Subject: scouting rover with a small drone, ten a year

Hello,

We are a small firm that builds scouting vehicles to order for fire brigades. They need eyes in a building before anyone goes in. Please design a six-wheeled rover that carries a quadcopter, with a camera that can look around and a lamp. The quadcopter has to lift off without anyone touching it. Expect about ten a year, usually ordered singly.

For car boots and doorways, keep it within 750 mm long, 500 mm wide and 450 mm high, drone aboard. Ready to go it may weigh 6.5 kg. The deck must also carry 5 kg of instruments, which have M3 feet at multiples of 10 mm.

Fully loaded it should:
- do 3 km/h on firm level floor and climb a 10° ramp without a time limit
- cross a 10° side slope
- clear debris 35 mm high

Empty, it should put one front wheel on a 50 mm brick with all the others still on the floor.

It must run for 20 minutes on our present battery: 7.2 V, 5 Ah, 135 x 47 x 24 mm, 420 g. One switch must stop everything that moves on the rover.

The drone should weigh under 450 g and hover for 8 minutes. The camera should turn 75° to each side and tilt 45° up and down. Drivers do hit walls, and the camera must not be what hits first. Sites are dry but dusty.

Our mechanic must be able to change a wheel motor at the bench without taking the body apart. We would like to stay under 2,500 euros each for parts and bought-in work.

We have a general workshop with welding, machining, sheet metal and assembly. Local suppliers cast, mould, print, cut, plate and populate circuit boards.

Regards

## Design

**What the ramp and the brick ask for**

At the brief's limits I have 6.5 kg of rover and 5 kg of instruments, so 11.5 kg or 113 N. On the 10° ramp, with 5 % rolling resistance, the push is 113 × (0.174 + 0.05) = 25.3 N.

Wheel size comes from the brick. A 90 mm wheel has its axle at 45 mm, below the brick's edge, and would only push against it. I take a bought model car wheel, 122 x 60 mm, with its tyre and foam already on the rim. Six of them need 25.3 / 6 × 0.061 = 0.26 N m each. A 25 mm brushed gearmotor with a 75:1 gearbox gives 0.27 N m steadily and 1.08 N m stalled. Four wheels would need 0.39 N m each, which this motor can't hold. The sides run at different speeds to steer, so there is no steering linkage.

At 160 rpm unloaded, less about 5 % for rolling, the rover does 3.5 km/h.

**Six wheels on uneven ground**

Rigid axles would lift other wheels as soon as one climbs the brick. Each wheel therefore gets its own swing arm, 91 mm from pivot to tyre middle, with the motor inside the arm. The arm stands 8° below level and moves 35° up and 20° down from there. That is 91 × (sin 27° + sin 8°) = 54 mm of rise, just more than the brick.

If every arm were sprung to the body, a raised wheel would lift its corner of the body and take weight off the wheels beside it. If every left and right arm were sprung only to each other, all pairs would roll freely and the body would fall to one side. I mix the two. At the front and rear, two torsion springs of 2.8 mm wire join the arms of a pair. At the middle axle, each arm has a 3.8 mm spring to the frame, which keeps the body upright. At the stops the arms give 4 × 1.9 + 2 × 2.5 = 12.6 N m in all. The full weight asks for 113 × 0.091 = 10.3 N m, so a load near the middle doesn't bottom them.

The wheel hangs on the motor's 4 mm shaft. With an even share of 19 N, 29 mm out from the start of the shaft's flat, the stress is 19 × 29 / 5.2 = about 106 MPa. A drop onto one wheel is several times that. An outboard bearing would cure it, for some width and six more machined pieces. The risk stays open: before release the wheels need that bearing, worked out for drops and fatigue.

**A body from repeated boxes**

One long tray would still need cross walls at every axle to hold both ends of the pivots. Instead I fold three identical axle frames, 80 x 120 x 40 mm and open below, and two identical bays, 66 x 144 x 40 mm and open above. Twelve M4 bolts join them through 2 mm printed spacers, whose pegs set them in line. Frames and bays are 2 mm 5052-H32 aluminium, laser cut, folded and anodised. For ten rovers this needs no tooling, which the price demands. One bay takes the motor driver, the other the battery.

The arms' housings and caps are awkward shapes: a tube, cross stubs, spring lugs and stops in one. Sixty a year wouldn't pay for a mould, so they are printed in PA12 powder. Pivot screws run in the frame's walls and thread into brass inserts in the arms.

**Where the drone and the camera go**

A camera above the drone would block its way up. I put the camera mast at the front and the drone behind it.

The deck's top is at 185 mm. A tyre on its upper stop reaches about 178 mm, so what stands on the deck may overhang the wheels. The deck is 380 x 130 mm on four brass posts, with 4 mm holes at 10 mm pitch for the instruments' M3 feet.

A flat landing pad would have to be as wide as the drone's feet, and nothing would keep the drone on it over rubble. Two ASA plates leaning outward by 25° take less. The drone's arms drop into notches that narrow from 37 to 21 mm, the body hangs between the plates, and gravity holds it. Lift-off needs no latch.

Guards of bent galvanised strip stand out at both ends. They have the same brace and bar; the front one rises 8° and has a floor.

**Turning the head**

Two hobby servos of 1 N m make pan and tilt, each with ±90°. Their horns are fixed and their cases turn. The tilting head, taken as 120 g at 50 mm, needs 0.06 N m against 0.33 N m steady. The lamp sits on the mast's upright, so it pans but doesn't tilt. That keeps its 100 mm barrel off the tilt servo.

**Getting 385 g into the air**

The rotors stand on a 252 mm square. With 200 mm propellers the span is 452 mm; 250 mm ones would make it 502 and miss the width. I estimate 385 g, or about 0.95 N a rotor. A small motor at 28,500 rpm drives each propeller through 8.6:1, a brass pinion of 10 teeth on an acetal gear of 86, for about 3,300 rpm. The motor then gives 0.04 / 8.6 = 0.005 N m, so a 14 mm motor will do. Square carbon tubes in square sockets set the rotors upright, and the body is a 1.4 mm printed shell.

**Current, leads and the stop**

Six stalled motors draw 6 × 6.6 = 40 A for a moment. From the battery the current runs through a 30 A fuse, the main switch and a terminal strip to a driver with one bridge a side. The servos are fed behind the same switch, so it cuts the power to every drive of the rover itself. It stands at the rear of the deck. A separate regulator feeds radio, camera and video transmitter, because the battery's voltage dips at every start. Video goes out on 5.8 GHz, away from the 2.4 GHz control link. Leads from the mast are tied to the deck and to one post, clear of the tyres, with free loops for pan and tilt.

**Assembly and service**

Arms are built up with their motors and springs, then hung in the frames, and the frames and bays are bolted together. Boards and wheels follow, then the deck with its guards and mast, the lamp, the cradle's plates, the battery and the drone. To change a motor, take off the wheel, free the motor's leads at the terminal strip with a short screwdriver and undo two screws; the motor slides out on its cap and draws the leads after it. Taking out a whole arm is slower: the inner pivot screws are reached from inside the bays with an angled driver, after the driver board, or the battery and its saddles, has come out.

**Check against the brief**

The model doesn't yet have the changes called for above and below: its wheels have no brakes or outboard bearings, its deck has no ribs, its end springs are too soft and its guards too short, and its main switch still stands at the rear of the deck and doesn't stop the drone's rotors.

- Size: met. It is about 646 x 452 x 386 mm; the aerial reaches at most 278 + 95 = 373 mm high as the head tilts.
- Mass: met on paper without the wheels' brakes and the other added parts, with 5 kg as the design figure and up to 5.6 kg by estimate. That leaves 0.9 kg for them.
- 5 kg on the deck: met at rest; jolts are to be tested, as 2 g would bring the plate near its yield point of about 190 MPa. It needs ribs underneath, worked out for such jolts. At mid-span 49 × 360 / 4 = 4,410 N mm on 52 mm³ between the holes is 85 MPa. The deck sags about 8 mm, more with its holes, so the load should be spread. The feet fit, but instruments must leave room for the video lead's loop.
- Speed: met, 3.5 km/h. Ramp: to be tested. It needs 0.26 of 0.27 N m at the full 11.5 kg, and that rests on my 5 % for rolling.
- Debris: not met with the load forward. I estimate 51 mm under the middle of the loaded body. With the load 50 mm ahead of the middle the front arms close by 14°, which leaves about 42 mm under the front frame, and the spring coils there hang 7 mm lower. The nose-down pitch, 9 mm in 150, takes 2 mm more at the foremost coil, so about 33 mm remain. The end springs must become stiffer or get more preload, and the clearance is then to be tested.
- Brick: to be tested; I estimate contact up to 60 mm. The stiff middle springs set that limit.
- Side slope: to be tested. Loaded, the body may lean another 10°. Tipping at 20° in all must be worked out with the instruments' height, which the buyer has to give.
- Running time: 0.27 N m takes 1.65 A a motor. With 1.5 A for the rest, 5 / 11.4 gives 26 minutes; to be tested.
- Drone: mass met by estimate. With all motors at 14.5 W and 4 W for the boards, 80 % of 11.1 Wh lasts 8.6 minutes; to be tested.
- Camera angles: to be tested. The servos give ±90°. With the camera straight ahead and about 20° up, a thin wire aerial that leans back would brush the drone's nose, so it is bent forward over the head. It stays within 95 mm of the tilt axis, and the nose begins 101 mm behind that axis and 47 mm above it, which is √(101² + 47²) = 111 mm away. The video's range is to be tested with the aerial bent.
- Lift-off by itself: met; the bent aerial is clear of the nose at any tilt. One switch: not met. On the level it stops the rover's own drives, but not the drone, which has its own battery; on a ramp the rover may roll on, as nothing brakes the wheels once the power is cut. Before release the wheels need brakes that close when the power goes and hold the loaded rover on the 10° ramp, and the switch must also stop the drone's rotors while it sits in the cradle, from a place where no hand has to pass the propellers. The brakes' room in the arms and their draw on the battery are to be worked out, and so are the switch's new place and the way it cuts the drone's rotors.
- Knocks: met for the camera, which reaches at most 180 + 55 = 235 mm ahead of the deck's middle; the front guard's bar stands at 272 mm. With the mast turned about 55°, the lamp's rim stands some 6 mm ahead of the front guard's bar and can be hit first. In reverse the cradle's plates touch first, 94 mm beyond the rear guard. Both guards must reach further out, for which the length has room.
- Motor change: met; the body stays bolted, though at the rear left motor a cable tie has to be cut.
- Dust: to be tested; motors and servos have no seals.
- Price: not costed; parts and bought-in work must be added up against the 2,500 euros before release. Bought wheels, repeated frames, laser-cut blanks and printing without moulds serve it.

design.py (build123d, millimetres) builds the pieces and their assembly, and ends with product, the parts list, where each made piece names the folder of its shop programs. Its other words: bodies: what moves as one, the first standing still; joins: how the copies of a body hold; joints: a tree, each at 0 in the pose drawn; stops: copies that meet at the end of a range; couples: gears, screws, belts and cables; rolls: how it runs on the floor; springs: their two ends; cables: drawn only; order: each copy with the way it comes from, and how far; show: about six seconds of the product at work; along: threaded on before the wire is fixed; carries: the load of its use; yearly: how many are made in a year; spec: the ratings, loads, sizes and flows of such a product; drives: what moves each axis; tools: tool points with their payload. Part 1 of 4:

FILE: design.py
"""Six-wheeled scouting rover with a pan and tilt mast and a quadcopter in a landing cradle. Front is -x."""

from functools import cache
from math import acos, asin, atan2, cos, degrees, hypot, pi, radians, sin, sqrt, tan

from build123d import *


# Chassis plates
PLATE, PLATE_R = 2, 2  # thickness, inside bend radius
GRID, GRID_HOLE, M3_HOLE, M4_HOLE = 10, 4, 3.4, 4.5
AXLE_PITCH = 150
BODY_Z, BODY_H = 64, 40  # underside above the floor, height
BODY_TOP = BODY_Z + BODY_H
FRAME_L, FRAME_W, CORNER_R = 80, 120, 5
NOTCH_L, NOTCH_Y = 48, 37  # the notches that the arms rise into
BAY_L, BAY_W = 66, 144
PIVOT_WINDOW, ANCHOR_ACCESS = 11, 7  # in the bays' long walls, so that an arm comes out while the chassis stays bolted
SPACER_T = (AXLE_PITCH - FRAME_L - BAY_L) / 2
SPACER_W, SPACER_H, PEG_D, PEG_L = 112, 36, 3.7, 1.8  # its pegs stand in grid holes of both walls and set the segments in line
JOINT_Y, JOINT_Z = 50, (10, 30)  # segment bolts, above the underside: four outer ones at the middle frame, two on the centre line at each end frame
PANEL_HOLE, SWITCH_X = 12.2, 175  # the main switch stands on the deck behind the cradle, well away from the tyres
GROMMET_HOLE, GROMMET_BORE, GROMMET_LIP, LEAD_X = 8, 5, 1.5, 20  # grommets 8 x 5; where the motor leads come up
DECK_L, DECK_W, DECK_TOP, DECK_LIP = 380, 130, 185, 24
FRONT_LIP_HOLE, REAR_LIP_HOLE = 17, 15  # below the deck's top
GUARD_RISE = 8  # the front lip is folded so much short of square, and lifts the guard toward its nose
POST_AF, POST_THREAD = 6, 10
POST_L = DECK_TOP - PLATE - BODY_TOP
POSTS = [(-180, -50), (-180, 50), (180, -30), (180, 30)]
STOCK_SPACERS = [(x, y) for x in (-30, 30, 180) for y in (-50, 50)]

# Swing arms: u runs outward along the motor, v up from it
PIVOT_Y, PIVOT_H = 30, 10
PIVOT_HOLE, PIVOT_PLAY, END_FLOAT = 6, 0.25, 0.3
INSERT_HOLE, INSERT_BITE, INSERT_L = 5.6, 0.08, 8.1
PIVOT_HEAD, PIVOT_HEAD_H, PIVOT_THREAD_L, PIVOT_SLOT = 9, 2.2, 7, 1
CAMBER, DROOP, BUMP = 8, 20, 35  # the arms hang by CAMBER and travel from there
HOUSING_D, HOUSING_BORE, HOUSING_TAIL, TAIL_WALL, LEAD_HOLE = 30, 25.4, -10, 6, 8
STUB_D, STUB_WEB = 10.5, 7  # slim toward the springs' legs, and webbed outward
HOUSING_HALF = FRAME_L / 2 - PLATE - END_FLOAT
MOTOR_FACE, END_WALL, MOTOR_HOLES, GEARBOX_D, GEARBOX_L = 58, 2, 17, 25, 23  # 25 mm gearmotor: two M3 holes, 4 mm D shaft
SHAFT_D, SHAFT_FLAT, SHAFT_L = 4, 3.5, 13.5
CAP_FROM, CAP_GAP, CAP_PLAY, EAR_X, EAR_U, EAR_T = 32, 0.4, 0.3, 19.5, 51, 3
LUG_IN, LUG_OUT, LUG_R, LUG_WEB = 7, 13, 24, 14
EYE_R, EYE_LEAN, EYE_STEP = 18, 4, 16  # the springs' hole in each lug, and a second one further out that lowers the rover
EYE_Y, EYE_H = PIVOT_Y + EYE_R * sin(radians(EYE_LEAN)), PIVOT_H + EYE_R * cos(radians(EYE_LEAN))
HORN_R, HORN_TIP = 27, 3  # droop stop
HEADROOM = BODY_H - PLATE - PIVOT_H
HORN_ANGLE = 180 - degrees(asin((HEADROOM - HORN_TIP) / HORN_R)) + CAMBER + DROOP
HORN_SEATS = [(x, y) for x in (-GRID, GRID) for y in (-2 * GRID, 2 * GRID)]  # the frames have no grid holes where the horns land
RIB_TOP = HEADROOM * cos(radians(BUMP - CAMBER)) - (NOTCH_Y - PIVOT_Y) * sin(radians(BUMP - CAMBER))  # bump stop
PILOT_29, PILOT_22 = 2.3, 1.7  # for tapping screws

# Torsion springs of EN 10270-1 DH wire: the coil in the middle does the work, and the closed eyes only sit on their bushes
#   At each end axle two of 5.3 turns run from arm to arm, so that the pair rolls freely: 0.6 N m an arm as drawn, 1.9 N m and 1140 MPa at the bump stops.
#   A stiff one of 4.3 turns from each middle arm to the frame keeps the body upright: 0.7 N m as drawn, 2.5 N m and 1070 MPa at the bump stop.
#   The rated 5 kg takes 14 of the 35 degrees at the front axle; on a side slope of 10 degrees the empty body leans 1 degree further.
COIL_R, COIL_DROP, COIL_GAP, LOOP_ANGLE = 10, 17.5, 0.1, 400
EYE_BORE, EYE_D, EYE_L, EYE_FLANGE, EYE_FLANGE_T = 8, 10, 10, 15, 1  # flanged plain bush 8 x 10 x 10 in each eye
EYE_POST_D, EYE_POST_BORE, EYE_FOOT, NECK_PLAY, EYE_FLOAT = 12, 3.2, 1, 0.05, 0.2  # each bush turns on the neck of a post, so that its bolt clamps metal
NECK_D, NECK_L, EYE_IN = EYE_BORE - NECK_PLAY, EYE_L + EYE_FLOAT, LUG_OUT + EYE_FOOT


class Spring:
    """The sizes of a coil with a straight leg and a closed eye at each end; the preload is in degrees."""

    def __init__(self, wire, turns, preload):
        self.wire, self.preload, self.pitch, self.loop_r = wire, preload, wire + COIL_GAP, (EYE_D + wire) / 2
        self.leg = sqrt(EYE_Y**2 + COIL_DROP**2 - (COIL_R + self.loop_r) ** 2)
        self.leg_angle = degrees(atan2(COIL_DROP, EYE_Y) + atan2(COIL_R + self.loop_r, self.leg))
        self.angle = 360 * turns + 2 * self.leg_angle
        self.length, self.loop_rise = self.pitch * self.angle / 360, self.pitch * LOOP_ANGLE / 360
        edge = EYE_FLANGE_T + (EYE_FLOAT + wire) / 2
        self.start, self.out = EYE_IN + edge, round(EYE_IN + 2 * edge + self.length, 1)  # along the pivot: the near leg, and the far bush's outer face


END_SPRING, MIDDLE_SPRING = Spring(wire=2.8, turns=5, preload=11), Spring(wire=3.8, turns=4, preload=6)
LONG_FOOT, ANCHOR_FOOT = END_SPRING.out - NECK_L - LUG_OUT, FRAME_L / 2 - PLATE - MIDDLE_SPRING.out
WASHER, WIDE_WASHER = (3.2, 7, 0.5), (3.2, 12, 1)  # ISO 7089 and a penny washer, M3
LIMIT_SAG = 12  # the slack of a limit cable lets one arm of its pair reach the droop stop

# Wheels, bought complete: w runs outward from the tyre's middle
WHEEL_U = 91
TYRE_R, TYRE_HALF, CROWN_R, TREAD, TYRE_WALL = 61, 30.5, 95, 4, 1.8
CARCASS_HALF, SHOULDER_R, SIDEWALL_R = 27.5, 12, 37
LUGS, LUG_W, LUG_ROOT = 18, 9, 41
LUG_SPINE = [(-9, 0.8), (-2.5, 7), (0, 14), (0, TYRE_HALF + 2)]  # along the tread, w
SPIKE_AT, SPIKE_ANGLE, SPIKE = (53, 27), 55, (2.2, 1, 4)  # on the shoulder of each lug: radius and w, lean, and the cone's radii and length
SEAT_R, LIP_R, INNER_LIP_R, BEAD_W, LIP_T, RIM_WALL = 27, 30, 28.5, 25.5, 2, 2
BEAD_L = 5.5
SPOKES, SPOKE_W, DISH_W, HUB_D, HUB_FROM, HUB_TO = 5, 11, 7, 19, 0, 14
HEX_AF, HEX_DEPTH, HUB_WEB = 12, 6, 4  # 12 mm wheel hexagon with an M4 screw
FOAM_R, FOAM_W = 52, 40
ADAPTOR_FROM, ADAPTOR_D, ADAPTOR_HEX, ADAPTOR_BORE, ADAPTOR_THREAD, SET_SCREW_AT = 63, 11, 8, 10, 11, 4.5
ADAPTOR_L = WHEEL_U + HEX_DEPTH - ADAPTOR_FROM

# Perforated hanger strip, guards and cradle
STRIP_W, STRIP_CORE, CREST_R, STRIP_ROW, SLOT_PITCH = 30, 22, 4.3, 7, 40
STRIP_T, POST_T = 1.5, 2  # thickness and inside bend radius of the guards and of the cradle's posts
BRACE_BASE, BRACE_LEG, BRACE_ANGLE, BAR_RETURN, LAP_SCREW, GUARD_SCREW_Y = 119, 84, 63, 24, 17, 40
_s, _c = sin(radians(BRACE_ANGLE)), cos(radians(BRACE_ANGLE))
BAR_BASE = BRACE_BASE + 2 * (BRACE_LEG * _c - STRIP_T * _s)
GUARD_DEPTH = STRIP_T * (2 - _c) + BRACE_LEG * _s + 2 * STRIP_T * (1 + _c)
FLOOR_GAP, FLOOR_WALL, FLOOR_EDGE = 3, 108, 5  # the plate that closes the front guard: its room to the legs, the width of its two walls, and their height over the bolts
STUB_L, STUB_ANGLE, TAB_W, TAB_L, END_HOLE = 40, 20, 11, 36, 90  # the tabs and the front plate are bolted to the bars' outermost holes
SHIELD_W, SHIELD_H, SHIELD_T, SHIELD_Y, SHIELD_RISE = 48, 58, 4, -105, 8
CRADLE_POSTS, POST_BASE, POST_RISE, POST_WING, LEAN = (50, 150), 75, 32, 52, 25
POST_SCREW_Y, SIDE_SCREW = 30, POST_WING / 2  # on the deck; up the post's wing
SIDE_T, SIDE_H, SIDE_START = 3, 124, 3
SIDE_OUTLINE = [(-15, 0), (178, 0), (366, SIDE_H - 9), (365, SIDE_H), (-24, SIDE_H)]
SEAT_S, SEAT_BOTTOM, SEAT_TOP = 111, 21, 37  # the notches that carry the drone's arms

# Mast: x points back from the lens, y toward the upright
PAN_X, PAN, TILT, SERVO_TURN = -180, -28, 12, 90
FOOT_L, FOOT_W, FOOT_X, MAST_T = 50, 88, -171, 3
UPRIGHT_Y, UPRIGHT_X, UPRIGHT_Z = 38, (-20, 35), (6, 137)
TILT_X, TILT_Z = 2, 90
SERVO_L, SERVO_W, SERVO_AXIS, SERVO_UP, SERVO_DOWN = 40.4, 20, 10.1, 10, 26.7  # standard hobby servo
SERVO_EARS, SERVO_EAR_T, SERVO_HOLES = 54.5, 2.5, (49.5, 10)
SERVO_LEAD_Z, RELIEF = -22, (3, 6.5, 4)  # the strain relief of its lead
SERVO_MID = SERVO_L / 2 - SERVO_AXIS
HORN_D, HORN_T, HORN_TOP, HORN_HOLES = 30, 3, 16.6, 20
CRANK_L, CRANK_W, CRANK_HUB, CRANK_HOLES, CRANK_LEAN = 60, 10, 14, 30, 15  # the tilt servo's double arm
SERVO_PLAY, BLOCK_H, BLOCK_SCREWS = 0.2, 22, [(-6, 33), (6, 33)]  # the block between the pan servo and the upright
LAMP_Y, LAMP_Z, LAMP_FRONT = 61, 126, -57
LAMP_L, LAMP_D, LAMP_HEAD_D, LAMP_HEAD_L, LAMP_CONE_L = 100, 28, 46, 19, 16
SEAM_AT, SEAM_W, SEAM_DEPTH = 6, 1, 0.5  # the groove behind the bezel
LAMP_BORE, LAMP_MOUTH, LAMP_BACK = 24, 38, PLATE
WINDOW_D, WINDOW_T, WINDOW_DEPTH, REFLECTOR_LIP = 41, 2, 4, 1
CLIP_X, CLIP_WALL, CLIP_SCREWS = (0, 26), 3, [(6, 119), (20, 119)]
HEAD_FLOOR, HEAD_REACH, CAMERA_Y, CAMERA_SCREWS, CAMERA_GRIP = 35, 46, -35, (-41, -29), 2.5
CHEEK_T, CHEEK_W, CHEEK_FOOT, CHEEK_BEVEL = 2, 7, -13, 6  # the bracket's leg down the servo's flank
SHELF_T, SHELF_TOP, SHELF_Y, SHELF_SCREWS = 4, 42, (-33, -19), [(18, -26), (50, -26)]

# Quadcopter: z = 0 is the plane of its arms
DRONE_X, ROTOR_PITCH = 127, 252
ARM_R = ROTOR_PITCH / sqrt(2)
ROTOR_ARMS, BLADE_ANGLES = (225, 135, 45, 315), (-45, -12, -20, 35)
SHELL = 1.4
PLINTH_TOP, TRAY_Z = 23, 19
# The faceted body: x, half width, bottom, top, half width of the top, half width of the bottom, edge radius
HULL_ROWS = [(-196, 12, -9, 10, 8, 8, 4), (-189, 17, -12, 13, 11, 11, 5), (-130, 18, -12, 13, 11, 11, 5), (-106, 23, -14, 15, 13, 13, 5), (-58, 36, -24, 15, 20, 22, 3),
             (-49, 39, -26, PLINTH_TOP, 21, 25, 2), (-25, 44, -27, PLINTH_TOP, 23, 28, 2), (28, 44, -27, PLINTH_TOP, 23, 28, 2), (58, 33, -22, PLINTH_TOP, 22, 22, 2), (82, 20, -13, 18, 17, 14, 2)]
FLANK, TAIL_RAKE = 3.5, 20  # the flanks are upright so far above and below the seam
PLINTH_X = 5
FLIGHT_PACK, STRAP_X, STRAP_W, STRAP_T, STICK_TOP = (74, 35, 21), 12, 18, 1.2, 55
STICK_PAD = (30, 20, 3)  # foam between the pack and the memory stick
HULL_SCREWS, BOARD_BOSSES, HUB_BOSS_Y, BOARD_Z = (-152, -72, 76), [(x, y) for x in (-34, 34) for y in (-18, 18)], 30, -14
SPIGOT_D, SPIGOT_PLAY, HULL_SLOTS = 5.5, 0.4, (1.2, 0, 1.6)  # the middle spigot sets the cover; the outer two, and their screws, stand in slots
NAV_BOSSES, NAV_Z = [(-26, 10), (26, -10)], -18.7
SONAR_X, SONAR_D, DOWN_EYE_X, NOSE_D = (-3, 17), 16, -22, 11
TUBE_W, TUBE_BORE, TUBE_L, TUBE_STOP = 5, 4, 126, 38  # square, so that the sockets set the rotors upright
SOCKET_D, SOCKET_END, HUB_REACH, SOCKET_TAPER, GLUE_GAP = 10, 54, 30, 4, 0.2
TUBE_FROM = ARM_R - TUBE_STOP - TUBE_L
MODULE, GEAR_TEETH, PINION_TEETH, SHIFT = 0.4, 86, 10, 0.4  # contact ratio 1.4
PINION_TIP, PINION_BACKLASH, GEAR_BACKLASH = 5.1, 0.02, 0.06  # the pinion's tips keep a land of 0.1
CENTRES = MODULE * (GEAR_TEETH + PINION_TEETH) / 2
TOWER_Z, ROTOR_MOTOR_D, ROTOR_MOTOR_FACE, ROTOR_MOTOR_HOLES, M2_HOLE = (-2, 11), 14, 9, 10, 2.4
MOTOR_PILOT, PILOT_L, PILOT_PLAY = 6, 1.5, 0.02  # the motor's boss stands in a reamed hole, which sets the gears' centres
FOOT_Z, LOOP_T = -44, 4.4
GEAR_Z, GEAR_T, GEAR_HUB_D, GEAR_HUB_L, GEAR_WINDOW, GEAR_BORE = 13, 3, 7, 1.8, 7, 2.9
DRIVE_PIN_R, DRIVE_PIN_HOLE = 10, 3
BUSH_D, BUSH_L, BUSH_FLANGE, BUSH_FLANGE_T, BUSH_PRESS = 6, 4, 9, 1.5, 0.05  # both are pressed into one reamed bore
BUSH_SEATS = TOWER_Z[0] + BUSH_FLANGE_T, TOWER_Z[1] - BUSH_FLANGE_T
PINION_Z, PINION_L, PINION_BORE = 12.5, 4.5, 2
SPINDLE_D, SPINDLE_PLAY, SPINDLE_END, CLIP_GROOVE = 3, 0.03, 1.2, (2.3, 0.65)  # groove for DIN 6799
PROP_R, PROP_HUB, PROP_HUB_D, BLADE_EDGE, BLADE_CAMBER, PIN_PLAY = 100, (24, 30), 9, 0.3, 0.06, 0.1
# Bought propellers with thin arched blades: 0.95 N at 3300 rpm, a quarter of the drone's weight; 1.4 N at 4000 rpm, where the motor takes its 14.5 W
# They are broadest near the root, and both edges run straight from there to a square tip: radius, leading edge ahead of the axis, chord, pitch angle, thickness
BLADE_ROWS = [(2, 3.5, 7, 8, 2.6), (12, 4.5, 10, 18, 2.4), (22, 7, 25, 27, 1.7), (27, 8, 29, 27, 1.5), (33, 8, 29, 26, 1.4), (PROP_R - 1, 4, 11, 11, 0.6)]
BLADE_TOP = 29  # the leading edge is level
CLIP_Z = TOWER_Z[0] - 0.15 - CLIP_GROOVE[1], PROP_HUB[1] + 0.15  # where the shaft's two grooves start
SPINDLE_L = CLIP_Z[1] - CLIP_Z[0] + CLIP_GROOVE[1] + 2 * SPINDLE_END

# Electrics
PACK = (47, 135, 24)  # one pack of six sub-C cells, charged in place; with the leads over it unscrewed it lifts off its saddles and slides out sideways
BEDS_Y, BED_L, BED_FLOOR, BED_H, BED_SCREWS = (-40, 40), 28, 7, 13.5, [(-20, -10), (20, 10)]  # its saddles, which keep it off their screws' points
BAND_W, BAND_T, BAND_TUNNEL = 12, 1.2, 1.6  # its straps pass under the saddles, inside the bay
PACK_PLUG, PACK_PLUG_Y, FUSE_BODY, FUSE_Y, FUSE_PAD = (16, 24, 8), 44, (22, 18, 11), 15, (10, 16, 2)  # both hang under the deck
MOTOR_FUSE, MOTOR_TAG_X, MOTOR_LEAD_D = (13, 9, 3), 6.5, 2.3  # leads of 1 mm2
TIE_W, TIE_T, TIE_HEAD, LEAD_BUNDLE = 2.5, 1, 4, 3.5
# Ties keep the mast's leads out of the tyres' sweep: at the deck's edges, under it, and round the near front post
LEAD_TIES = {"video": (-60, -DECK_W / 2), "pan": (-170, -DECK_W / 2), "lamp": (-90, DECK_W / 2), "front": (-130, -25), "middle": (20, 45), "supply": (10, -25)}
LAMP_TIE = (-120, 25)  # one more holds the lamp's lead on top of the deck, so that its slack for the whole pan stays inboard
HEAD_TIE_X = 26  # the video lead hangs from a tie round the camera bracket's arm, near both axes, and not from its pads
POST_TIES_Z, POST_BUNDLE = (134, 152), 4.5
LOOM_AT, LOOM_RISE, LOOM_D = (64, -41, 117), 24, 7.4  # a tie round the leads that cross the rear bay
BOARD_T = 1.6
DRIVER_X, DRIVER_Y, DRIVER_RISE = (-24, 27), (-67, 51), 25
DRIVER_HOLES, INLET_AT, INLET_PITCH, WIRE_HOLE = [(x, y) for x in (-20, 20) for y in (-50, 30)], (-14, -41), 8.8, 3
PLUG_PITCH, PLUG_L, PLUG_LEAN, PLUG_AT = 7.2, 30, 22, (-92, -41, 108)  # the white plug stands in the driver's own short leads
OUTPUTS, DRIVER_HEADER, RIBBON_CORES = [(22, 15 * k - 37.5) for k in range(4)], (0, 45), 16
SINK_AT, SINK, SINK_BASE, SINK_FINS, FIN_T = (12, -15), (10, 72, 16), 3, 12, 2  # over the bridges' transistors
SINK_PINS, PIN_HOLE, FET_H, GAP_PAD, PAD_SQUEEZE = 66, 2, 1.05, (6, 58, 1), 0.25  # its solder pins, and the soft pad that it presses onto the PowerPAK SO-8 cases
INLETS, SINK_FEET = [[(x, y + side * pitch / 2) for side in (-1, 1)] for (x, y), pitch in ((INLET_AT, INLET_PITCH), (SINK_AT, SINK_PINS))]
REGULATOR, REGULATOR_Y, REGULATOR_PAD, CLAMP = (21, 43), 10, (20, 40, 3), (10, 7.5, 10)  # it lies on the pack; its screw terminals
CONTROLLER_X, CONTROLLER_L, CONTROLLER_W, CONTROLLER_RISE, RADIO_RISE = 145, 60, 72, 12, 30
CONTROLLER_HOLES = [(x, y) for x in (-25, 25) for y in (-30, 30)]
CONTROLLER_PLUGS = {"driver": (-24, 0), "pan": (-15.5, 31), "tilt": (-4, 31), "lamp": (15, 31), "radio": (0, -30)}
POLES, POLE_PITCH, POLE_L, POLE_Z, POLE_H, STRIP_SCREW_Y = 6, 10, 19, 3.5, 7, 20

X, Y, Z = Vector(1, 0, 0), Vector(0, 1, 0), Vector(0, 0, 1)
SIDES = (-1, 1)
CUT = Mode.SUBTRACT
UP = (Align.CENTER, Align.CENTER, Align.MIN)
LEFT = (Align.MIN, Align.CENTER)


def block(x, y, z, mode=Mode.ADD):
    """A box between three pairs of limits."""
    with Locations((sum(x) / 2, sum(y) / 2, sum(z) / 2)):
        Box(abs(x[1] - x[0]), abs(y[1] - y[0]), abs(z[1] - z[0]), mode=mode)


def rod(d, start, end, mode=Mode.ADD):
    """A cylinder, or a hole, from one point to another."""
    way = Vector(end) - Vector(start)
    with Locations(Plane(start, z_dir=way)):
        Cylinder(d / 2, way.length, align=UP, mode=mode)


def turned(profile, mode=Mode.ADD):
    """A profile of (radius, z) revolved about z."""
    with BuildSketch(Plane.XZ) as section:
        Polygon(*profile, align=None)
    revolve(section.sketch, Axis.Z, mode=mode)


def polar(r, angle):
    return r * cos(radians(angle)), r * sin(radians(angle))


def steps(limit, pitch=GRID):
    """Places on the grid from -limit to limit."""
    return [pitch * k for k in range(-int(limit // pitch), int(limit // pitch) + 1)]


def facing(point, way):
    """A place whose z looks that way: for screws, nuts and spacers."""
    return Plane(point, z_dir=way).location


# Sheet metal. A blank is (thickness, bend radius, base sketch, wings); a wing is
# (heading, distance to the bend, the bend's spans, [(angle, sketch, length), ...]).
def spans(width, *windows):
    """The stretches of a bend of that width, between windows of (middle, width)."""
    ends = [-width / 2, *[middle + side * gap / 2 for middle, gap in windows for side in SIDES], width / 2]
    return list(zip(ends[::2], ends[1::2]))


def bend_axis(t, r, angle):
    return t + r if angle > 0 else -r


def flange_places(t, r, wing):
    """For each flange of a wing: where its bend starts, and where its flat lies."""
    heading, reach, _, flanges = wing
    place, found = Rot(0, 0, heading) * Pos(reach, 0, 0), []
    for angle, _, length in flanges:
        z = bend_axis(t, r, angle)
        flat = place * Pos(0, 0, z) * Rot(0, -angle, 0) * Pos(0, 0, -z)
        found.append((place, flat))
        place = flat * Pos(length, 0, 0)
    return found


def folded(t, r, base, wings):
    with BuildPart() as sheet:
        extrude(base, t, dir=(0, 0, 1))
        for wing in wings:
            for (angle, sketch, _), (start, flat) in zip(wing[3], flange_places(t, r, wing)):
                for a, b in wing[2]:
                    edge = start * Face.make_rect(b - a, t, Plane((0, (a + b) / 2, t / 2), (0, 1, 0), (1, 0, 0)))
                    revolve(edge, Axis((0, 0, bend_axis(t, r, angle)), (0, -1 if angle > 0 else 1, 0)).located(start), abs(angle))
                extrude(flat * sketch, t, dir=Plane(flat).z_dir)
    return sheet.part


def pierced(outline, holes):
    """An outline with round holes, given as {(x, y): diameter}."""
    rims = [Wire.make_circle(d / 2, Plane((x, y, 0))) for (x, y), d in holes.items()]
    return Sketch([Face(outline.face().outer_wire(), [*outline.face().inner_wires(), *rims])])


def flange(length, width, holes):
    """A flange from its bend outward, with rounded free corners."""
    with BuildSketch() as outline:
        Rectangle(length, width, align=LEFT)
        fillet(outline.vertices().group_by(Axis.X)[-1], CORNER_R)
    return pierced(outline.sketch, holes)


SETBACK = PLATE + PLATE_R
WALL_L = BODY_H - SETBACK


def wall_holes(half, bolts=True):
    """The three rows of holes of a wall, as {(height, y): diameter}."""
    holes = {(z, y): GRID_HOLE for z in (GRID, 2 * GRID, 3 * GRID) for y in steps(half)}
    return holes | {(z, y): M4_HOLE for z in JOINT_Z for y in (-JOINT_Y, 0, JOINT_Y) if bolts}


def off_pivot(holes):
    """Without the two holes over and at each pivot."""
    return {(z, y): d for (z, y), d in holes.items() if abs(y) != PIVOT_Y or z == 2 * GRID}


def frame_blank():
    with BuildSketch() as top:
        Rectangle(FRAME_L - 2 * SETBACK, FRAME_W)
        with Locations((0, FRAME_W / 2), (0, -FRAME_W / 2)):
            RectangleRounded(NOTCH_L, FRAME_W - 2 * NOTCH_Y, PLATE, mode=CUT)
        fillet([v for v in top.vertices() if abs(v.Y) > FRAME_W / 2 - 1 and abs(v.X) < NOTCH_L / 2 + 1], CORNER_R)
    grid = {(x, y): GRID_HOLE for x in steps(30) for y in steps(50) if (abs(y) < NOTCH_Y or abs(x) > NOTCH_L / 2) and (x, y) not in HORN_SEATS}
    grid |= {(side * LEAD_X, 0): GROMMET_HOLE for side in SIDES}
    holes = off_pivot(wall_holes(50)) | {(z, side * y): d for y, z, d in ((PIVOT_Y, PIVOT_H, PIVOT_HOLE), (EYE_Y, EYE_H, M3_HOLE)) for side in SIDES}
    wall = flange(WALL_L, FRAME_W, {(WALL_L - z, y): d for (z, y), d in holes.items()})
    return PLATE, PLATE_R, pierced(top.sketch, grid), [(h, FRAME_L / 2 - SETBACK, spans(FRAME_W), [(-90, wall, WALL_L)]) for h in (0, 180)]


def bay_blank():
    length, width = BAY_L - 2 * SETBACK, BAY_W - 2 * SETBACK
    with BuildSketch() as floor:
        Rectangle(length, width)
        with GridLocations(length, 2 * PIVOT_Y, 2, 2):  # the windows run right through the bend
            Rectangle(2 * PLATE, PIVOT_WINDOW, mode=CUT)
    holes = off_pivot(wall_holes(60)) | {(EYE_H, side * EYE_Y): ANCHOR_ACCESS for side in SIDES}
    with BuildSketch() as side:
        add(flange(WALL_L, width, {(z - SETBACK, y): d for (z, y), d in holes.items()}))
        with GridLocations(1, 2 * PIVOT_Y, 1, 2):
            SlotCenterToCenter(2 * (PIVOT_H - SETBACK), PIVOT_WINDOW, mode=CUT)
    with BuildSketch() as end:  # wider than its bend, so that it covers the ends of the long walls
        Rectangle(WALL_L, BAY_L, align=LEFT)
        fillet(end.vertices().group_by(Axis.X)[-1], CORNER_R)
    wall = pierced(end.sketch, {(z - SETBACK, y): d for (z, y), d in wall_holes(20, False).items()})
    wings = [(h, length / 2, spans(width, (-PIVOT_Y, PIVOT_WINDOW), (PIVOT_Y, PIVOT_WINDOW)), [(90, side.sketch, WALL_L)]) for h in (0, 180)]
    wings += [(h, width / 2, spans(length), [(90, wall, WALL_L)]) for h in (90, 270)]
    return PLATE, PLATE_R, pierced(floor.sketch, {(x, y): GRID_HOLE for x in steps(20) for y in steps(60)}), wings


def deck_blank():
    with BuildSketch() as top:
        Rectangle(DECK_L - 2 * SETBACK, DECK_W)
    lip = lambda depth: flange(DECK_LIP - SETBACK, DECK_W, {(depth - SETBACK, y): GRID_HOLE for y in steps(50)})
    lips = [(0, -90, lip(REAR_LIP_HOLE)), (180, GUARD_RISE - 90, lip(FRONT_LIP_HOLE))]
    grid = {(x, y): GRID_HOLE for x in steps(DECK_L / 2 - GRID) for y in steps(DECK_W / 2 - GRID / 2) if hypot(x - SWITCH_X, y) > GRID} | {(SWITCH_X, 0): PANEL_HOLE}
    return PLATE, PLATE_R, pierced(top.sketch, grid), [(h, DECK_L / 2 - SETBACK, spans(DECK_W), [(angle, sketch, DECK_LIP - SETBACK)]) for h, angle, sketch in lips]


def strip(length, centred=False):
    """A length of hanger strip: scalloped edges, two rows of holes and slots along the middle."""
    count, slots = int(length // GRID), max(round(length / SLOT_PITCH), 1)
    middle = 0 if centred else length / 2
    with BuildSketch() as outline:
        with Locations((middle, 0)):
            Rectangle(length, STRIP_CORE)
            with GridLocations(GRID, STRIP_W - 2 * CREST_R, count, 2):
                Circle(CREST_R)
            with GridLocations(length / slots, 1, slots, 1):
                SlotOverall(length / slots - GRID, M3_HOLE, mode=CUT)
    return pierced(outline.sketch, {(middle + GRID * (k - (count - 1) / 2), y): M3_HOLE for k in range(count) for y in (-STRIP_ROW, STRIP_ROW)})


def strip_blank(t, base, *flanges):
    """A strip bent alike at both ends; flanges are (angle, length)."""
    chain = [(angle, strip(length), length) for angle, length in flanges]
    return t, t, strip(base, True), [(h, base / 2, spans(STRIP_CORE), chain) for h in (0, 180)]


@cache
def brace_blank():
    return strip_blank(STRIP_T, BRACE_BASE, (BRACE_ANGLE, BRACE_LEG))


def guard_floor_blank():
    """Fills the front guard between its legs, level with their lower edges. One wall lies on the brace, the other behind the bar."""
    reach = GUARD_DEPTH / 2 - STRIP_T - SETBACK
    half = lambda y: BRACE_BASE / 2 - FLOOR_GAP + (y + GUARD_DEPTH / 2 - STRIP_T) * _c / _s
    with BuildSketch() as floor:
        Polygon((-half(-reach), -reach), (half(-reach), -reach), (half(reach), reach), (-half(reach), reach), align=None)
        fillet(floor.vertices().group_by(Axis.Y)[-1], PLATE)
    grid = {(x, y): GRID_HOLE for y in steps(reach - 2 * GRID_HOLE) for x in steps(half(y) - 2 * GRID_HOLE)}
    walls = []
    for heading, row in ((270, 0), (90, STRIP_ROW)):
        bolt = STRIP_W / 2 + row - SETBACK
        wall = flange(bolt + FLOOR_EDGE, FLOOR_WALL, {(bolt, side * GUARD_SCREW_Y): GRID_HOLE for side in SIDES})
        walls.append((heading, reach, spans(FLOOR_WALL), [(90, wall, bolt + FLOOR_EDGE)]))
    return PLATE, PLATE_R, pierced(floor.sketch, grid), walls


def bar_blank():
    return strip_blank(STRIP_T, BAR_BASE, (180 - BRACE_ANGLE, BAR_RETURN))


@cache
def cradle_post_blank():
    return strip_blank(POST_T, POST_BASE, (90, POST_RISE), (-LEAN, POST_WING))


def wing_place(blank, wing):
    """Where the last flat of that wing lies in its piece."""
    return flange_places(blank[0], blank[1], blank[3][wing])[-1][1]


# Where the main groups stand
AXLES = (-AXLE_PITCH, 0, AXLE_PITCH)
BAYS = (-AXLE_PITCH / 2, AXLE_PITCH / 2)
CORNERS = [Pos(x, 0, BODY_Z) * Rot(0, 0, turn) for x in AXLES for turn in (0, 180)]  # each with its wheel toward -y
ARMS = [corner * Pos(0, -PIVOT_Y, PIVOT_H) * Rot(90 + CAMBER, 0, 0) for corner in CORNERS]  # x along the pivot, y is v, z is u
LIPS = [Rot(0, 0, turn) * Pos(DECK_L / 2 - SETBACK, 0, DECK_TOP - SETBACK) * Rot(0, -rise, 0) for turn, rise in ((180, GUARD_RISE), (0, 0))]  # on the axes of the deck's bends
GUARDS = [lip * Plane((SETBACK, 0, SETBACK - depth), Y, X).location for lip, depth in zip(LIPS, (FRONT_LIP_HOLE, REAR_LIP_HOLE - STRIP_ROW))]  # bolted by the slots, and by the lower holes
CRADLE = [Pos(x, 0, DECK_TOP) * Rot(0, 0, 90) for x in CRADLE_POSTS]
WING_ROOT = (wing_place(cradle_post_blank(), 0) * Pos(SIDE_START, 0, 0)).position
SIDE_Y, SIDE_Z = WING_ROOT.X, DECK_TOP + WING_ROOT.Z  # lower inner edge of a cradle side
SEAT_Y = SIDE_Y + SEAT_S * sin(radians(LEAN))
DRONE = Pos(DRONE_X, 0, SIDE_Z + SEAT_S * cos(radians(LEAN)) + SOCKET_D / 2)
MAST = Pos(PAN_X, 0, DECK_TOP + MAST_T) * Rot(0, 0, PAN)
HEAD = MAST * Pos(TILT_X, UPRIGHT_Y, TILT_Z) * Rot(0, TILT, 0)


# Chassis
def make_axle_frame():
    return folded(*frame_blank())


def make_bay():
    return folded(*bay_blank())


def make_deck():
    return folded(*deck_blank())


def make_spacer_plate():
    with BuildPart() as plate:
        with BuildSketch():
            RectangleRounded(SPACER_W, SPACER_H, 3)
            with GridLocations(JOINT_Y, JOINT_Z[1] - JOINT_Z[0], 3, 2):
                Circle(M4_HOLE / 2, mode=CUT)
            for y, z, d in ((PIVOT_Y, PIVOT_H, PIVOT_WINDOW), (EYE_Y, EYE_H, ANCHOR_ACCESS)):  # for the heads of pivots and anchors
                with Locations((-y, z - BODY_H / 2), (y, z - BODY_H / 2)):
                    Circle(d / 2, mode=CUT)
        extrude(amount=SPACER_T)
        for x in (-JOINT_Y, JOINT_Y):
            rod(PEG_D, (x, 0, -PEG_L), (x, 0, SPACER_T + PEG_L))
        ends = plate.edges().group_by(Axis.Z)
        chamfer(ends[0] + ends[-1], 0.5)
    return plate.part


def make_pack_saddle():
    width, _, high = PACK
    with BuildPart() as saddle:
        with BuildSketch(Plane.XZ):
            Rectangle(width, BED_H, align=(Align.CENTER, Align.MIN))
            with Locations((0, BED_FLOOR + high / 2)):
                SlotOverall(width, high, mode=CUT)
        extrude(amount=BED_L / 2, both=True)
        block((-width, width), (-BAND_W / 2 - 0.5, BAND_W / 2 + 0.5), (0, BAND_TUNNEL), CUT)
        for x, y in BED_SCREWS:
            rod(PILOT_29, (x, y, 0), (x, y, BED_H), CUT)
    return saddle.part


def make_deck_post():
    with BuildPart() as post:
        with BuildSketch():
            RegularPolygon(POST_AF / 2, 6, major_radius=False)
        extrude(amount=POST_L)
        r = POST_AF / 2
        turned([(0, 0), (r - 0.1, 0), (r + 0.6, 0.7), (r + 0.6, POST_L - 0.7), (r - 0.1, POST_L), (0, POST_L)], Mode.INTERSECT)
        for z, way in ((0, 1), (POST_L, -1)):  # M3 in each end
            turned([(0, z), (1.5, z), (1.5, z + way * POST_THREAD), (1.25, z + way * POST_THREAD), (1.25, z + way * (POST_THREAD + 2)), (0, z + way * (POST_THREAD + 2.75))], CUT)
    return post.part


# Swing arm
def make_motor_housing():
    mouth = MOTOR_FACE - CAP_PLAY
    with BuildPart() as housing:
        rod(HOUSING_D, (0, 0, HOUSING_TAIL), (0, 0, mouth))
        chamfer(housing.edges().group_by(Axis.Z)[0], 0.8)
        with BuildSketch(Plane.ZY):  # pivot stubs
            with Locations((STUB_WEB / 2, 0)):
                SlotCenterToCenter(STUB_WEB, STUB_D)
        extrude(amount=HOUSING_HALF - 1, both=True)
        rod(STUB_D - 0.5, (-HOUSING_HALF, 0, 0), (HOUSING_HALF, 0, 0))  # thrust faces
        with BuildSketch(Plane.ZY.offset(LUG_IN), Plane.ZY.offset(-LUG_OUT)):  # spring lugs with the horns of the droop stop
            with BuildLine():
                arc = CenterArc((0, 0), LUG_R, 58, HORN_ANGLE - 58)
                Polyline(arc @ 1, (HOUSING_TAIL + 2, 4), (12, 4), arc @ 0)
            make_face()
            with Locations(polar(HORN_R - 3, HORN_ANGLE)):
                SlotCenterToCenter(6, 2 * HORN_TIP, HORN_ANGLE)
            with Locations(*[polar(EYE_R, 90 + CAMBER - EYE_LEAN - step) for step in (0, EYE_STEP)]):
                Circle(M3_HOLE / 2, mode=CUT)
        extrude(amount=LUG_OUT - LUG_IN)
        block((-LUG_IN, LUG_IN), (4, LUG_WEB), (HOUSING_TAIL, 12))  # ties the lugs together
        block((-LUG_IN, LUG_IN), (LUG_WEB, LUG_R), (HOUSING_TAIL, 12), CUT)  # room for their nuts
        block((-3, 3), (HOUSING_D / 2 - 2, RIB_TOP), (13, 26))  # bump stop
        with BuildSketch(Plane.XZ):
            with Locations((0, EAR_U)):
                RectangleRounded(2 * EAR_X + 9, 12, 2)
        extrude(amount=3 * EAR_T)
        block((-HOUSING_D, HOUSING_D), (0, HOUSING_D), (CAP_FROM, mouth), CUT)  # opening for the cap
        r, seat, lead, floor = HOUSING_BORE / 2, GEARBOX_D / 2, LEAD_HOLE / 2, HOUSING_TAIL + TAIL_WALL
        turned([(0, HOUSING_TAIL), (lead + 1, HOUSING_TAIL), (lead, HOUSING_TAIL + 1), (lead, floor - 2), (lead + 2, floor), (r, floor), (r, MOTOR_FACE - GEARBOX_L),
                (seat, MOTOR_FACE - GEARBOX_L), (seat, mouth - 0.6), (seat + 0.6, mouth), (0, mouth)], CUT)  # way for the leads, room for the motor, seat of its gearbox
        for side in SIDES:
            rod(PILOT_29, (side * EAR_X, 0, EAR_U), (side * EAR_X, -3 * EAR_T, EAR_U), CUT)
            rod(INSERT_HOLE, (side * HOUSING_HALF, 0, 0), (side * (HOUSING_HALF - INSERT_L - 1.4), 0, 0), CUT)
    return housing.part


def make_motor_cap():
    """The gearmotor is screwed to its end wall; its ears clamp the gearbox into the housing."""
    end = MOTOR_FACE + END_WALL
    with BuildPart() as cap:
        rod(HOUSING_D, (0, 0, CAP_FROM + CAP_PLAY), (0, 0, MOTOR_FACE))
        with BuildSketch(Plane.XZ.offset(-CAP_GAP)):
            with Locations((0, EAR_U)):
                RectangleRounded(2 * EAR_X + 9, 12, 2)
                with GridLocations(2 * EAR_X, 1, 2, 1):
                    Circle(M3_HOLE / 2, mode=CUT)
        extrude(amount=-EAR_T)
        rod(GEARBOX_D, (0, 0, CAP_FROM), (0, 0, MOTOR_FACE), CUT)
        split(bisect_by=Plane.XZ.offset(-CAP_GAP), keep=Keep.BOTTOM)
        turned([(3.7, MOTOR_FACE), (HOUSING_D / 2, MOTOR_FACE), (HOUSING_D / 2, end - 0.8), (HOUSING_D / 2 - 0.8, end), (3.7, end)])
        for side in SIDES:
            rod(M3_HOLE, (side * MOTOR_HOLES / 2, 0, MOTOR_FACE), (side * MOTOR_HOLES / 2, 0, end), CUT)
    return cap.part


def pivot_screw_profile():
    shoulder, r, head = PLATE + 2 * END_FLOAT, (PIVOT_HOLE - PIVOT_PLAY) / 2, PIVOT_HEAD / 2
    return [(0, -PIVOT_THREAD_L), (1.5, -PIVOT_THREAD_L), (2, 0.5 - PIVOT_THREAD_L), (2, -1.5), (1.5, -1.5), (1.5, 0), (r - 0.3, 0), (r, 0.3), (r, shoulder),
            (head, shoulder), (head, shoulder + PIVOT_HEAD_H - 0.5), (head - 0.5, shoulder + PIVOT_HEAD_H), (0, shoulder + PIVOT_HEAD_H)]


def make_pivot_screw():
    with BuildPart() as screw:
        turned(pivot_screw_profile())
        with Locations((0, 0, pivot_screw_profile()[-1][1])):
            Box(PIVOT_HEAD + 1, PIVOT_SLOT, 2 * PIVOT_SLOT, mode=CUT)
    return screw.part


def eye_post(foot):
    """A foot of that length, and a neck for the bush."""
    bore, neck, r, top = EYE_POST_BORE / 2, NECK_D / 2, EYE_POST_D / 2, foot + NECK_L
    with BuildPart() as post:
        turned([(bore, 0), (r, 0), (r, foot), (neck, foot), (neck, top - 0.3), (neck - 0.3, top), (bore, top)])
    return post.part


def make_spring_post():
    return eye_post(EYE_FOOT)


def make_long_spring_post():
    return eye_post(LONG_FOOT)


def make_anchor_post():
    return eye_post(ANCHOR_FOOT)


def torsion_spring(spring):
    """The coil rises about z from 0. The eyes are at x = -EYE_Y and EYE_Y, and wind back toward its middle."""
    coil = Helix(spring.pitch, spring.length, COIL_R).rotate(Axis.Z, -90 - spring.leg_angle)
    near = Helix(spring.pitch, spring.loop_rise, spring.loop_r).rotate(Axis.Z, 90 - spring.leg_angle).translate((-EYE_Y, COIL_DROP, 0))
    far = near.rotate(Axis((0, 0, spring.length / 2), Y), 180)
    with BuildPart() as wound:
        for helix, leg_from in ((coil, near @ 0), (near, coil @ 0), (far, coil @ 1)):
            with BuildSketch(Plane(helix @ 0, z_dir=helix @ 0 - leg_from)):
                Circle(spring.wire / 2)
            sweep(path=helix, is_frenet=True)
        rod(spring.wire, near @ 0, coil @ 0)
        rod(spring.wire, far @ 0, coil @ 1)
    return wound.part


def make_suspension_spring():
    return torsion_spring(END_SPRING)


def make_middle_spring():
    return torsion_spring(MIDDLE_SPRING)


# Wheel
def make_wheel_adaptor():
    with BuildPart() as adaptor:
        with BuildSketch():
            RegularPolygon(HEX_AF / 2, 6, major_radius=False)
        extrude(amount=ADAPTOR_L)
        r, hexagon, top = ADAPTOR_D / 2, ADAPTOR_L - ADAPTOR_HEX, ADAPTOR_L
        turned([(SHAFT_D / 2 + 0.3, 0), (r - 0.5, 0), (r, 0.5), (r, hexagon), (7.2, hexagon), (7.2, top - 1.4), (5.8, top), (2, top), (2, top - ADAPTOR_THREAD),
                (1.65, top - ADAPTOR_THREAD), (1.65, ADAPTOR_BORE + 0.2), (SHAFT_D / 2, ADAPTOR_BORE), (SHAFT_D / 2, 0.3)], Mode.INTERSECT)
        rod(3, (0, 0, SET_SCREW_AT), (0, ADAPTOR_D, SET_SCREW_AT), CUT)  # M3 set screw on the shaft's flat
    return adaptor.part


def make_rim():
    edge, well = BEAD_W + LIP_T, SEAT_R - RIM_WALL
    with BuildPart() as rim:
        turned([(well, -edge), (INNER_LIP_R - 0.8, -edge), (INNER_LIP_R, -BEAD_W), (SEAT_R, -BEAD_W), (SEAT_R, BEAD_W), (LIP_R, BEAD_W), (LIP_R, edge - 0.6), (LIP_R - 0.6, edge),
                (SEAT_R + 0.5, edge), (SEAT_R + 0.2, edge - 1), (well + 1.2, edge - 1), (well + 1, edge - 2.5), (well, edge - 2.5)])  # the lip steps down in two rings
        with BuildSketch(Plane.XY.offset(DISH_W)):  # dish, with a window between each two spokes
            Circle(well + 1)
            with PolarLocations(0, SPOKES, 180 / SPOKES):
                Polygon((11.5, 0), (22.5, -6.5), (23.5, 0), (22.5, 6.5), align=None, mode=CUT)
        extrude(amount=RIM_WALL)
        for k in range(SPOKES):  # ridged spokes that rise toward the lip
            for r, width, high in ((HUB_D / 2 - 3, SPOKE_W - 3, 5), (well + 0.6, SPOKE_W, 11)):
                with BuildSketch(Plane.YZ.rotated((0, 0, 360 / SPOKES * k)).offset(r)):
                    Polygon((-width / 2, DISH_W + 1), (width / 2, DISH_W + 1), (0.8, DISH_W + 1 + high), (-0.8, DISH_W + 1 + high), align=None)
            loft()
        turned([(0, HUB_FROM), (HUB_D / 2, HUB_FROM), (HUB_D / 2, DISH_W + 3), (HUB_D / 2 - 2.5, HUB_TO), (4.6, HUB_TO), (4.6, HEX_DEPTH + HUB_WEB), (0, HEX_DEPTH + HUB_WEB)])
        with BuildSketch():
            RegularPolygon(HEX_AF / 2 + 0.1, 6, major_radius=False)
        extrude(amount=HEX_DEPTH, mode=CUT)
        turned([(0, 0), (7.4, 0), (6, 1.2), (M4_HOLE / 2, 1.2), (M4_HOLE / 2, HUB_TO), (0, HUB_TO)], CUT)  # lead-in and screw hole
    return rim.part


def tyre_section(crown, half, shoulder, bead):
    """A section from one bead over the crown to the other, that is half wide to each side and rounded at the shoulders."""
    edge = crown - CROWN_R + sqrt(CROWN_R**2 - half**2)
    with BuildSketch(Plane.XZ) as section:
        with BuildLine():
            ThreePointArc((edge, -half), (crown, 0), (edge, half))
            Polyline((edge, half), (SIDEWALL_R, half), (LIP_R + 0.5, bead), (SEAT_R, bead), (SEAT_R, -bead), (LIP_R + 0.5, -bead), (SIDEWALL_R, -half), (edge, -half))
        make_face()
        fillet(section.vertices().group_by(Axis.X)[-1], shoulder)
        fillet([v for v in section.vertices() if abs(v.X - SIDEWALL_R) < 0.01], 5)
    return section.sketch


@cache
def tyre_room():
    with BuildPart() as room:
        revolve(tyre_section(TYRE_R - TREAD - TYRE_WALL, CARCASS_HALF - TYRE_WALL, SHOULDER_R - TYRE_WALL, BEAD_W - BEAD_L), Axis.Z)
    return room.part


@cache
def tyre_outside():
    with BuildPart() as tyre:
        for side in SIDES:  # chevron lugs, staggered, that run on down the sidewall
            for k in range(LUGS):
                with BuildSketch(Plane.YZ.rotated((0, 0, 360 / LUGS * (k + (side < 0) / 2))).offset(LUG_ROOT)):
                    Polygon(*([(y - LUG_W / 2, side * w) for y, w in LUG_SPINE] + [(y + LUG_W / 2, side * w) for y, w in LUG_SPINE[::-1]])[::-side], align=None)
        extrude(amount=TYRE_R - LUG_ROOT + 1)
        revolve(tyre_section(TYRE_R, TYRE_HALF, SHOULDER_R + 1, BEAD_W + 2), Axis.Z, mode=Mode.INTERSECT)
        revolve(tyre_section(TYRE_R - TREAD, CARCASS_HALF, SHOULDER_R, BEAD_W), Axis.Z)
        for side in SIDES:
            with PolarLocations(SPIKE_AT[0], LUGS, 180 / LUGS * (side < 0)):
                with Locations(Pos(0, 0, side * SPIKE_AT[1]) * Rot(0, 90 - side * SPIKE_ANGLE, 0)):
                    Cone(*SPIKE, align=UP)
    return tyre.part


def make_tyre():
    with BuildPart() as tyre:
        add(tyre_outside())
        add(tyre_room(), mode=CUT)
    return tyre.part


def make_tyre_insert():
    with BuildPart() as insert:
        with BuildSketch():
            Circle(FOAM_R)
            Circle(SEAT_R, mode=CUT)
        extrude(amount=FOAM_W / 2, both=True)
    return insert.part


# Guards and cradle
def make_guard_brace():
    return folded(*brace_blank())


def make_guard_bar():
    return folded(*bar_blank())


def make_guard_floor():
    return folded(*guard_floor_blank())


def make_cradle_post():
    return folded(*cradle_post_blank())


def make_guard_stub():
    with BuildPart() as stub:
        extrude(strip(STUB_L), STRIP_T, dir=(0, 0, 1))
    return stub.part


def make_guard_tab():
    with BuildPart() as tab:
        with BuildSketch():
            with Locations((0, GRID / 2 - TAB_L / 2)):
                RectangleRounded(TAB_W, TAB_L, 3)
            with Locations(*[(0, -GRID * k) for k in range(3)]):
                Circle(M3_HOLE / 2, mode=CUT)
        extrude(amount=STRIP_T)
    return tab.part


def make_front_plate():
    with BuildPart() as plate:
        with BuildSketch():
            RectangleRounded(SHIELD_W, SHIELD_H, CORNER_R)
            with Locations(*[(END_HOLE + SHIELD_Y, row - SHIELD_RISE) for row in (-STRIP_ROW, STRIP_ROW)]):
                Circle(M3_HOLE / 2, mode=CUT)
            with Locations((8, -19)):
                SlotOverall(10, 5, 90, mode=CUT)
            with Locations((12, 11)):
                SlotOverall(13, 4, 90, mode=CUT)
        extrude(amount=SHIELD_T)
    return plate.part

def make_cradle_side():
    with BuildPart() as side:
        with BuildSketch() as outline:
            Polygon(*SIDE_OUTLINE, align=None)
            for x in (DRONE_X - SEAT_Y - 1, DRONE_X + SEAT_Y + 1):
                Polygon((x - SEAT_BOTTOM / 2, SEAT_S), (x + SEAT_BOTTOM / 2, SEAT_S), (x + SEAT_TOP / 2, SIDE_H), (x - SEAT_TOP / 2, SIDE_H), align=None, mode=CUT)
            fillet(outline.vertices(), 1.5)
            with Locations(*[(x - STRIP_ROW, SIDE_SCREW - SIDE_START) for x in CRADLE_POSTS]):
                Circle(M3_HOLE / 2, mode=CUT)
        extrude(amount=SIDE_T)
    return side.part


# Mast
def make_mast_foot():
    with BuildPart() as foot:
        with BuildSketch():
            with Locations((FOOT_X - PAN_X, 0)):
                RectangleRounded(FOOT_L, FOOT_W, 1)
            with GridLocations(1, HORN_HOLES, 1, 2):
                Circle(M3_HOLE / 2, mode=CUT)
            Circle(3, mode=CUT)  # reaches the horn's own screw
        extrude(amount=MAST_T)
    return foot.part


def make_mast_upright():
    with BuildPart() as upright:
        with BuildSketch():
            with Locations((sum(UPRIGHT_X) / 2, sum(UPRIGHT_Z) / 2)):
                RectangleRounded(UPRIGHT_X[1] - UPRIGHT_X[0], UPRIGHT_Z[1] - UPRIGHT_Z[0], 2)
            with Locations(*BLOCK_SCREWS, *CLIP_SCREWS):
                Circle(M3_HOLE / 2, mode=CUT)
            with Locations((TILT_X, TILT_Z)):
                Circle(3, mode=CUT)
                with PolarLocations(CRANK_HOLES / 2, 2, 90 + CRANK_LEAN):
                    Circle(M3_HOLE / 2, mode=CUT)
        extrude(amount=MAST_T)
    return upright.part


def make_pan_block():
    """Stands on the pan servo's far ear, against the end of its case, and carries the upright"""
    face, ear = SERVO_L - SERVO_AXIS + SERVO_PLAY, SERVO_MID + SERVO_HOLES[0] / 2
    with BuildPart() as pad:
        block((-SERVO_W / 2, SERVO_W / 2), (face, UPRIGHT_Y), (HORN_TOP, HORN_TOP + BLOCK_H))
        chamfer(pad.edges().filter_by(Axis.Z), 0.5)
        for side in SIDES:
            rod(PILOT_29, (side * SERVO_HOLES[1] / 2, ear, HORN_TOP), (side * SERVO_HOLES[1] / 2, ear, HORN_TOP + 9), CUT)
        for x, z in BLOCK_SCREWS:
            rod(PILOT_29, (x, face, z), (x, UPRIGHT_Y, z), CUT)
    return pad.part


def make_camera_bracket():
    """An angle over the tilt servo's upper end and down its flank. It is screwed to the upper ear, and carries the camera and the transmitter."""
    under, flank, ear = SERVO_L - SERVO_AXIS + SERVO_PLAY, SERVO_W / 2 + SERVO_PLAY, SERVO_MID + SERVO_HOLES[0] / 2
    with BuildPart() as bracket:
        block((-SERVO_W / 2, flank + CHEEK_T), (-HEAD_REACH, -HORN_TOP), (under, HEAD_FLOOR))  # shelf
        block((-SERVO_W / 2, flank + CHEEK_T), (-HORN_TOP - 7, -HORN_TOP), (HEAD_FLOOR, ear + 4))  # boss for the ear's screws
        block((flank, flank + CHEEK_T), (-HORN_TOP - SERVO_DOWN, -HORN_TOP), (CHEEK_FOOT + CHEEK_BEVEL / 2, under))  # leg
        with BuildSketch(Plane.XZ.offset(HORN_TOP)):  # its rib
            Polygon((flank, CHEEK_FOOT), (flank + CHEEK_T, CHEEK_FOOT), (flank + CHEEK_W, CHEEK_FOOT + CHEEK_BEVEL), (flank + CHEEK_W, HEAD_FLOOR), (flank, HEAD_FLOOR), align=None)
        extrude(amount=-SHELF_Y[1] - HORN_TOP)
        block((flank, SHELF_SCREWS[1][0] + 5), SHELF_Y, (HEAD_FLOOR - 2, HEAD_FLOOR - 2 + SHELF_T))  # arm for the transmitter
        fillet(bracket.edges().filter_by(Axis.Z).group_by(Axis.X)[-1], 4)
        for x, y in SHELF_SCREWS:
            rod(6, (x, y, HEAD_FLOOR), (x, y, SHELF_TOP))
            rod(PILOT_22, (x, y, under), (x, y, SHELF_TOP), CUT)
        for x in (-SERVO_HOLES[1] / 2, SERVO_HOLES[1] / 2):
            rod(PILOT_29, (x, -HORN_TOP, ear), (x, -HORN_TOP - 8, ear), CUT)
        for y in CAMERA_SCREWS:
            rod(M2_HOLE, (0, y, under), (0, y, HEAD_FLOOR), CUT)
            rod(4.6, (0, y, under), (0, y, HEAD_FLOOR - CAMERA_GRIP), CUT)
    return bracket.part


def make_lamp_clip():
    back, outer, x = UPRIGHT_Y + MAST_T, LAMP_D / 2 + CLIP_WALL, sum(CLIP_X) / 2
    with BuildPart() as clip:
        with BuildSketch(Plane.YZ.offset(CLIP_X[0])):
            with Locations((LAMP_Y, LAMP_Z)):
                Circle(outer)
                with Locations((back - LAMP_Y, -3)):
                    Rectangle(12, 18, align=LEFT)
                with Locations((outer + 2, -2.5)):
                    RectangleRounded(14, 14, 2)
                Circle(LAMP_D / 2, mode=CUT)
                Rectangle(2 * outer, 1.5, align=LEFT, mode=CUT)  # slit
        extrude(amount=CLIP_X[1] - CLIP_X[0])
        rod(M3_HOLE, (x, LAMP_Y + outer + 4.5, LAMP_Z), (x, LAMP_Y + outer + 4.5, LAMP_Z + 5), CUT)
        rod(PILOT_29, (x, LAMP_Y + outer + 4.5, LAMP_Z), (x, LAMP_Y + outer + 4.5, LAMP_Z - 10), CUT)
        for screw_x, z in CLIP_SCREWS:
            rod(PILOT_29, (screw_x, back, z), (screw_x, back + 10, z), CUT)
    return clip.part


def lamp_outside():
    r, head, neck = LAMP_D / 2, LAMP_HEAD_D / 2, LAMP_HEAD_L + LAMP_CONE_L
    return [(head - 1.5, 0), (head, 1.5), (head, LAMP_HEAD_L), (r, neck), (r, LAMP_L - 2), (r - 2, LAMP_L)]


def lamp_inside():
    return [(WINDOW_D / 2, 0), (WINDOW_D / 2, WINDOW_DEPTH), (LAMP_MOUTH / 2, WINDOW_DEPTH), (LAMP_MOUTH / 2, LAMP_HEAD_L), (LAMP_BORE / 2, LAMP_HEAD_L + LAMP_CONE_L - 3),
            (LAMP_BORE / 2, LAMP_L - LAMP_BACK), (GROMMET_HOLE / 2, LAMP_L - LAMP_BACK), (GROMMET_HOLE / 2, LAMP_L)]


def make_lamp_barrel():
    with BuildPart() as barrel:
        turned(lamp_outside() + lamp_inside()[::-1])
        r = LAMP_HEAD_D / 2
        turned([(r, SEAM_AT), (r - SEAM_DEPTH, SEAM_AT), (r - SEAM_DEPTH, SEAM_AT + SEAM_W), (r, SEAM_AT + SEAM_W)], CUT)
    return barrel.part


def make_lamp_window():
    with BuildPart() as window:
        Cylinder((WINDOW_D - 0.3) / 2, WINDOW_T, align=UP)
    return window.part


# Boards
def make_driver_board():
    with BuildPart() as board:
        with BuildSketch():
            with Locations((sum(DRIVER_X) / 2, sum(DRIVER_Y) / 2)):
                Rectangle(DRIVER_X[1] - DRIVER_X[0], DRIVER_Y[1] - DRIVER_Y[0])
            with Locations(*DRIVER_HOLES):
                Circle(1.6, mode=CUT)
            with Locations(*OUTPUTS, *INLETS):  # for the motors' and the supply's leads
                Circle(WIRE_HOLE / 2, mode=CUT)
            with Locations(*SINK_FEET):
                Circle(PIN_HOLE / 2, mode=CUT)
        extrude(amount=BOARD_T)
    return board.part


def make_controller_board():
    with BuildPart() as board:
        with BuildSketch():
            Rectangle(CONTROLLER_L, CONTROLLER_W)
            with Locations(*CONTROLLER_HOLES):
                Circle(1.6, mode=CUT)
        extrude(amount=BOARD_T)
    return board.part


# Quadcopter
@cache
def fuselage(wall=0.0):
    """The body's outer shape, or with a wall the room inside it: eight facets from each row to the next, a blunt nose and a raked tail."""
    with BuildPart() as body:
        for k, (x, half, bottom, top, roof, keel, r) in enumerate(HULL_ROWS):
            first, last = k == 0, k == len(HULL_ROWS) - 1
            side = [(keel, bottom), (half, -FLANK), (half, FLANK), (roof, top)]
            with BuildSketch(Pos(x + wall * (first - last), 0, 0) * Rot(0, TAIL_RAKE * last, 0) * Plane.YZ.location) as section:
                Polygon(*side, *[(-y, z) for y, z in side[::-1]], align=None)
                if wall:
                    offset(amount=-wall, kind=Kind.INTERSECTION, mode=Mode.REPLACE)
                fillet(section.vertices(), r - wall)
        loft(ruled=True)
    return body.part


def shell_openings():
    for angle in ROTOR_ARMS:
        with Locations(Rot(0, 0, angle)):
            block((35, 75), (-TUBE_W / 2 - 0.3, TUBE_W / 2 + 0.3), (-TUBE_W / 2 - 0.3, TUBE_W / 2 + 0.3), CUT)
    rod(NOSE_D + GLUE_GAP, (HULL_ROWS[0][0] - 1, 0, 0), (HULL_ROWS[0][0] + 3, 0, 0), CUT)


def oblong(d, slot, x, z, mode=Mode.ADD):
    """A boss or a hole on the centre line between two heights, drawn out along x by slot."""
    with BuildSketch(Plane.XY.offset(z[0])) as outline:
        with Locations((x, 0)):
            SlotCenterToCenter(slot, d) if slot else Circle(d / 2)
    extrude(outline.sketch, z[1] - z[0], mode=mode)


def make_drone_hull():
    seats = [(x, y, BOARD_Z) for x, y in BOARD_BOSSES] + [(x, y, NAV_Z) for x, y in NAV_BOSSES] + [(0, side * HUB_BOSS_Y, -2) for side in SIDES]
    with BuildPart() as bosses:
        for x, slot in zip(HULL_SCREWS, HULL_SLOTS):
            oblong(SPIGOT_D + 3, slot, x, (-30, 0))
        for x, y, z in seats:
            rod(6, (x, y, -30), (x, y, z))
        add(fuselage(SHELL / 2), mode=Mode.INTERSECT)
    with BuildPart() as hull:
        add(fuselage())
        add(fuselage(SHELL), mode=CUT)
        split(bisect_by=Plane.XY, keep=Keep.BOTTOM)
        add(bosses.part)
        shell_openings()
        for x, slot in zip(HULL_SCREWS, HULL_SLOTS):  # counterbored, with a seat for the cover's spigot
            oblong(5, slot, x, (-30, -3.5), CUT)
            oblong(2.6, slot, x, (-4, 0), CUT)
            oblong(SPIGOT_D + SPIGOT_PLAY, slot, x, (-1, 0), CUT)
        for x, y, z in seats:
            rod(PILOT_22, (x, y, z), (x, y, z - 6.2), CUT)
        for x, d in [(x, SONAR_D + 1) for x in SONAR_X] + [(DOWN_EYE_X, 8)]:
            rod(d, (x, 0, -30), (x, 0, -20), CUT)
    return hull.part
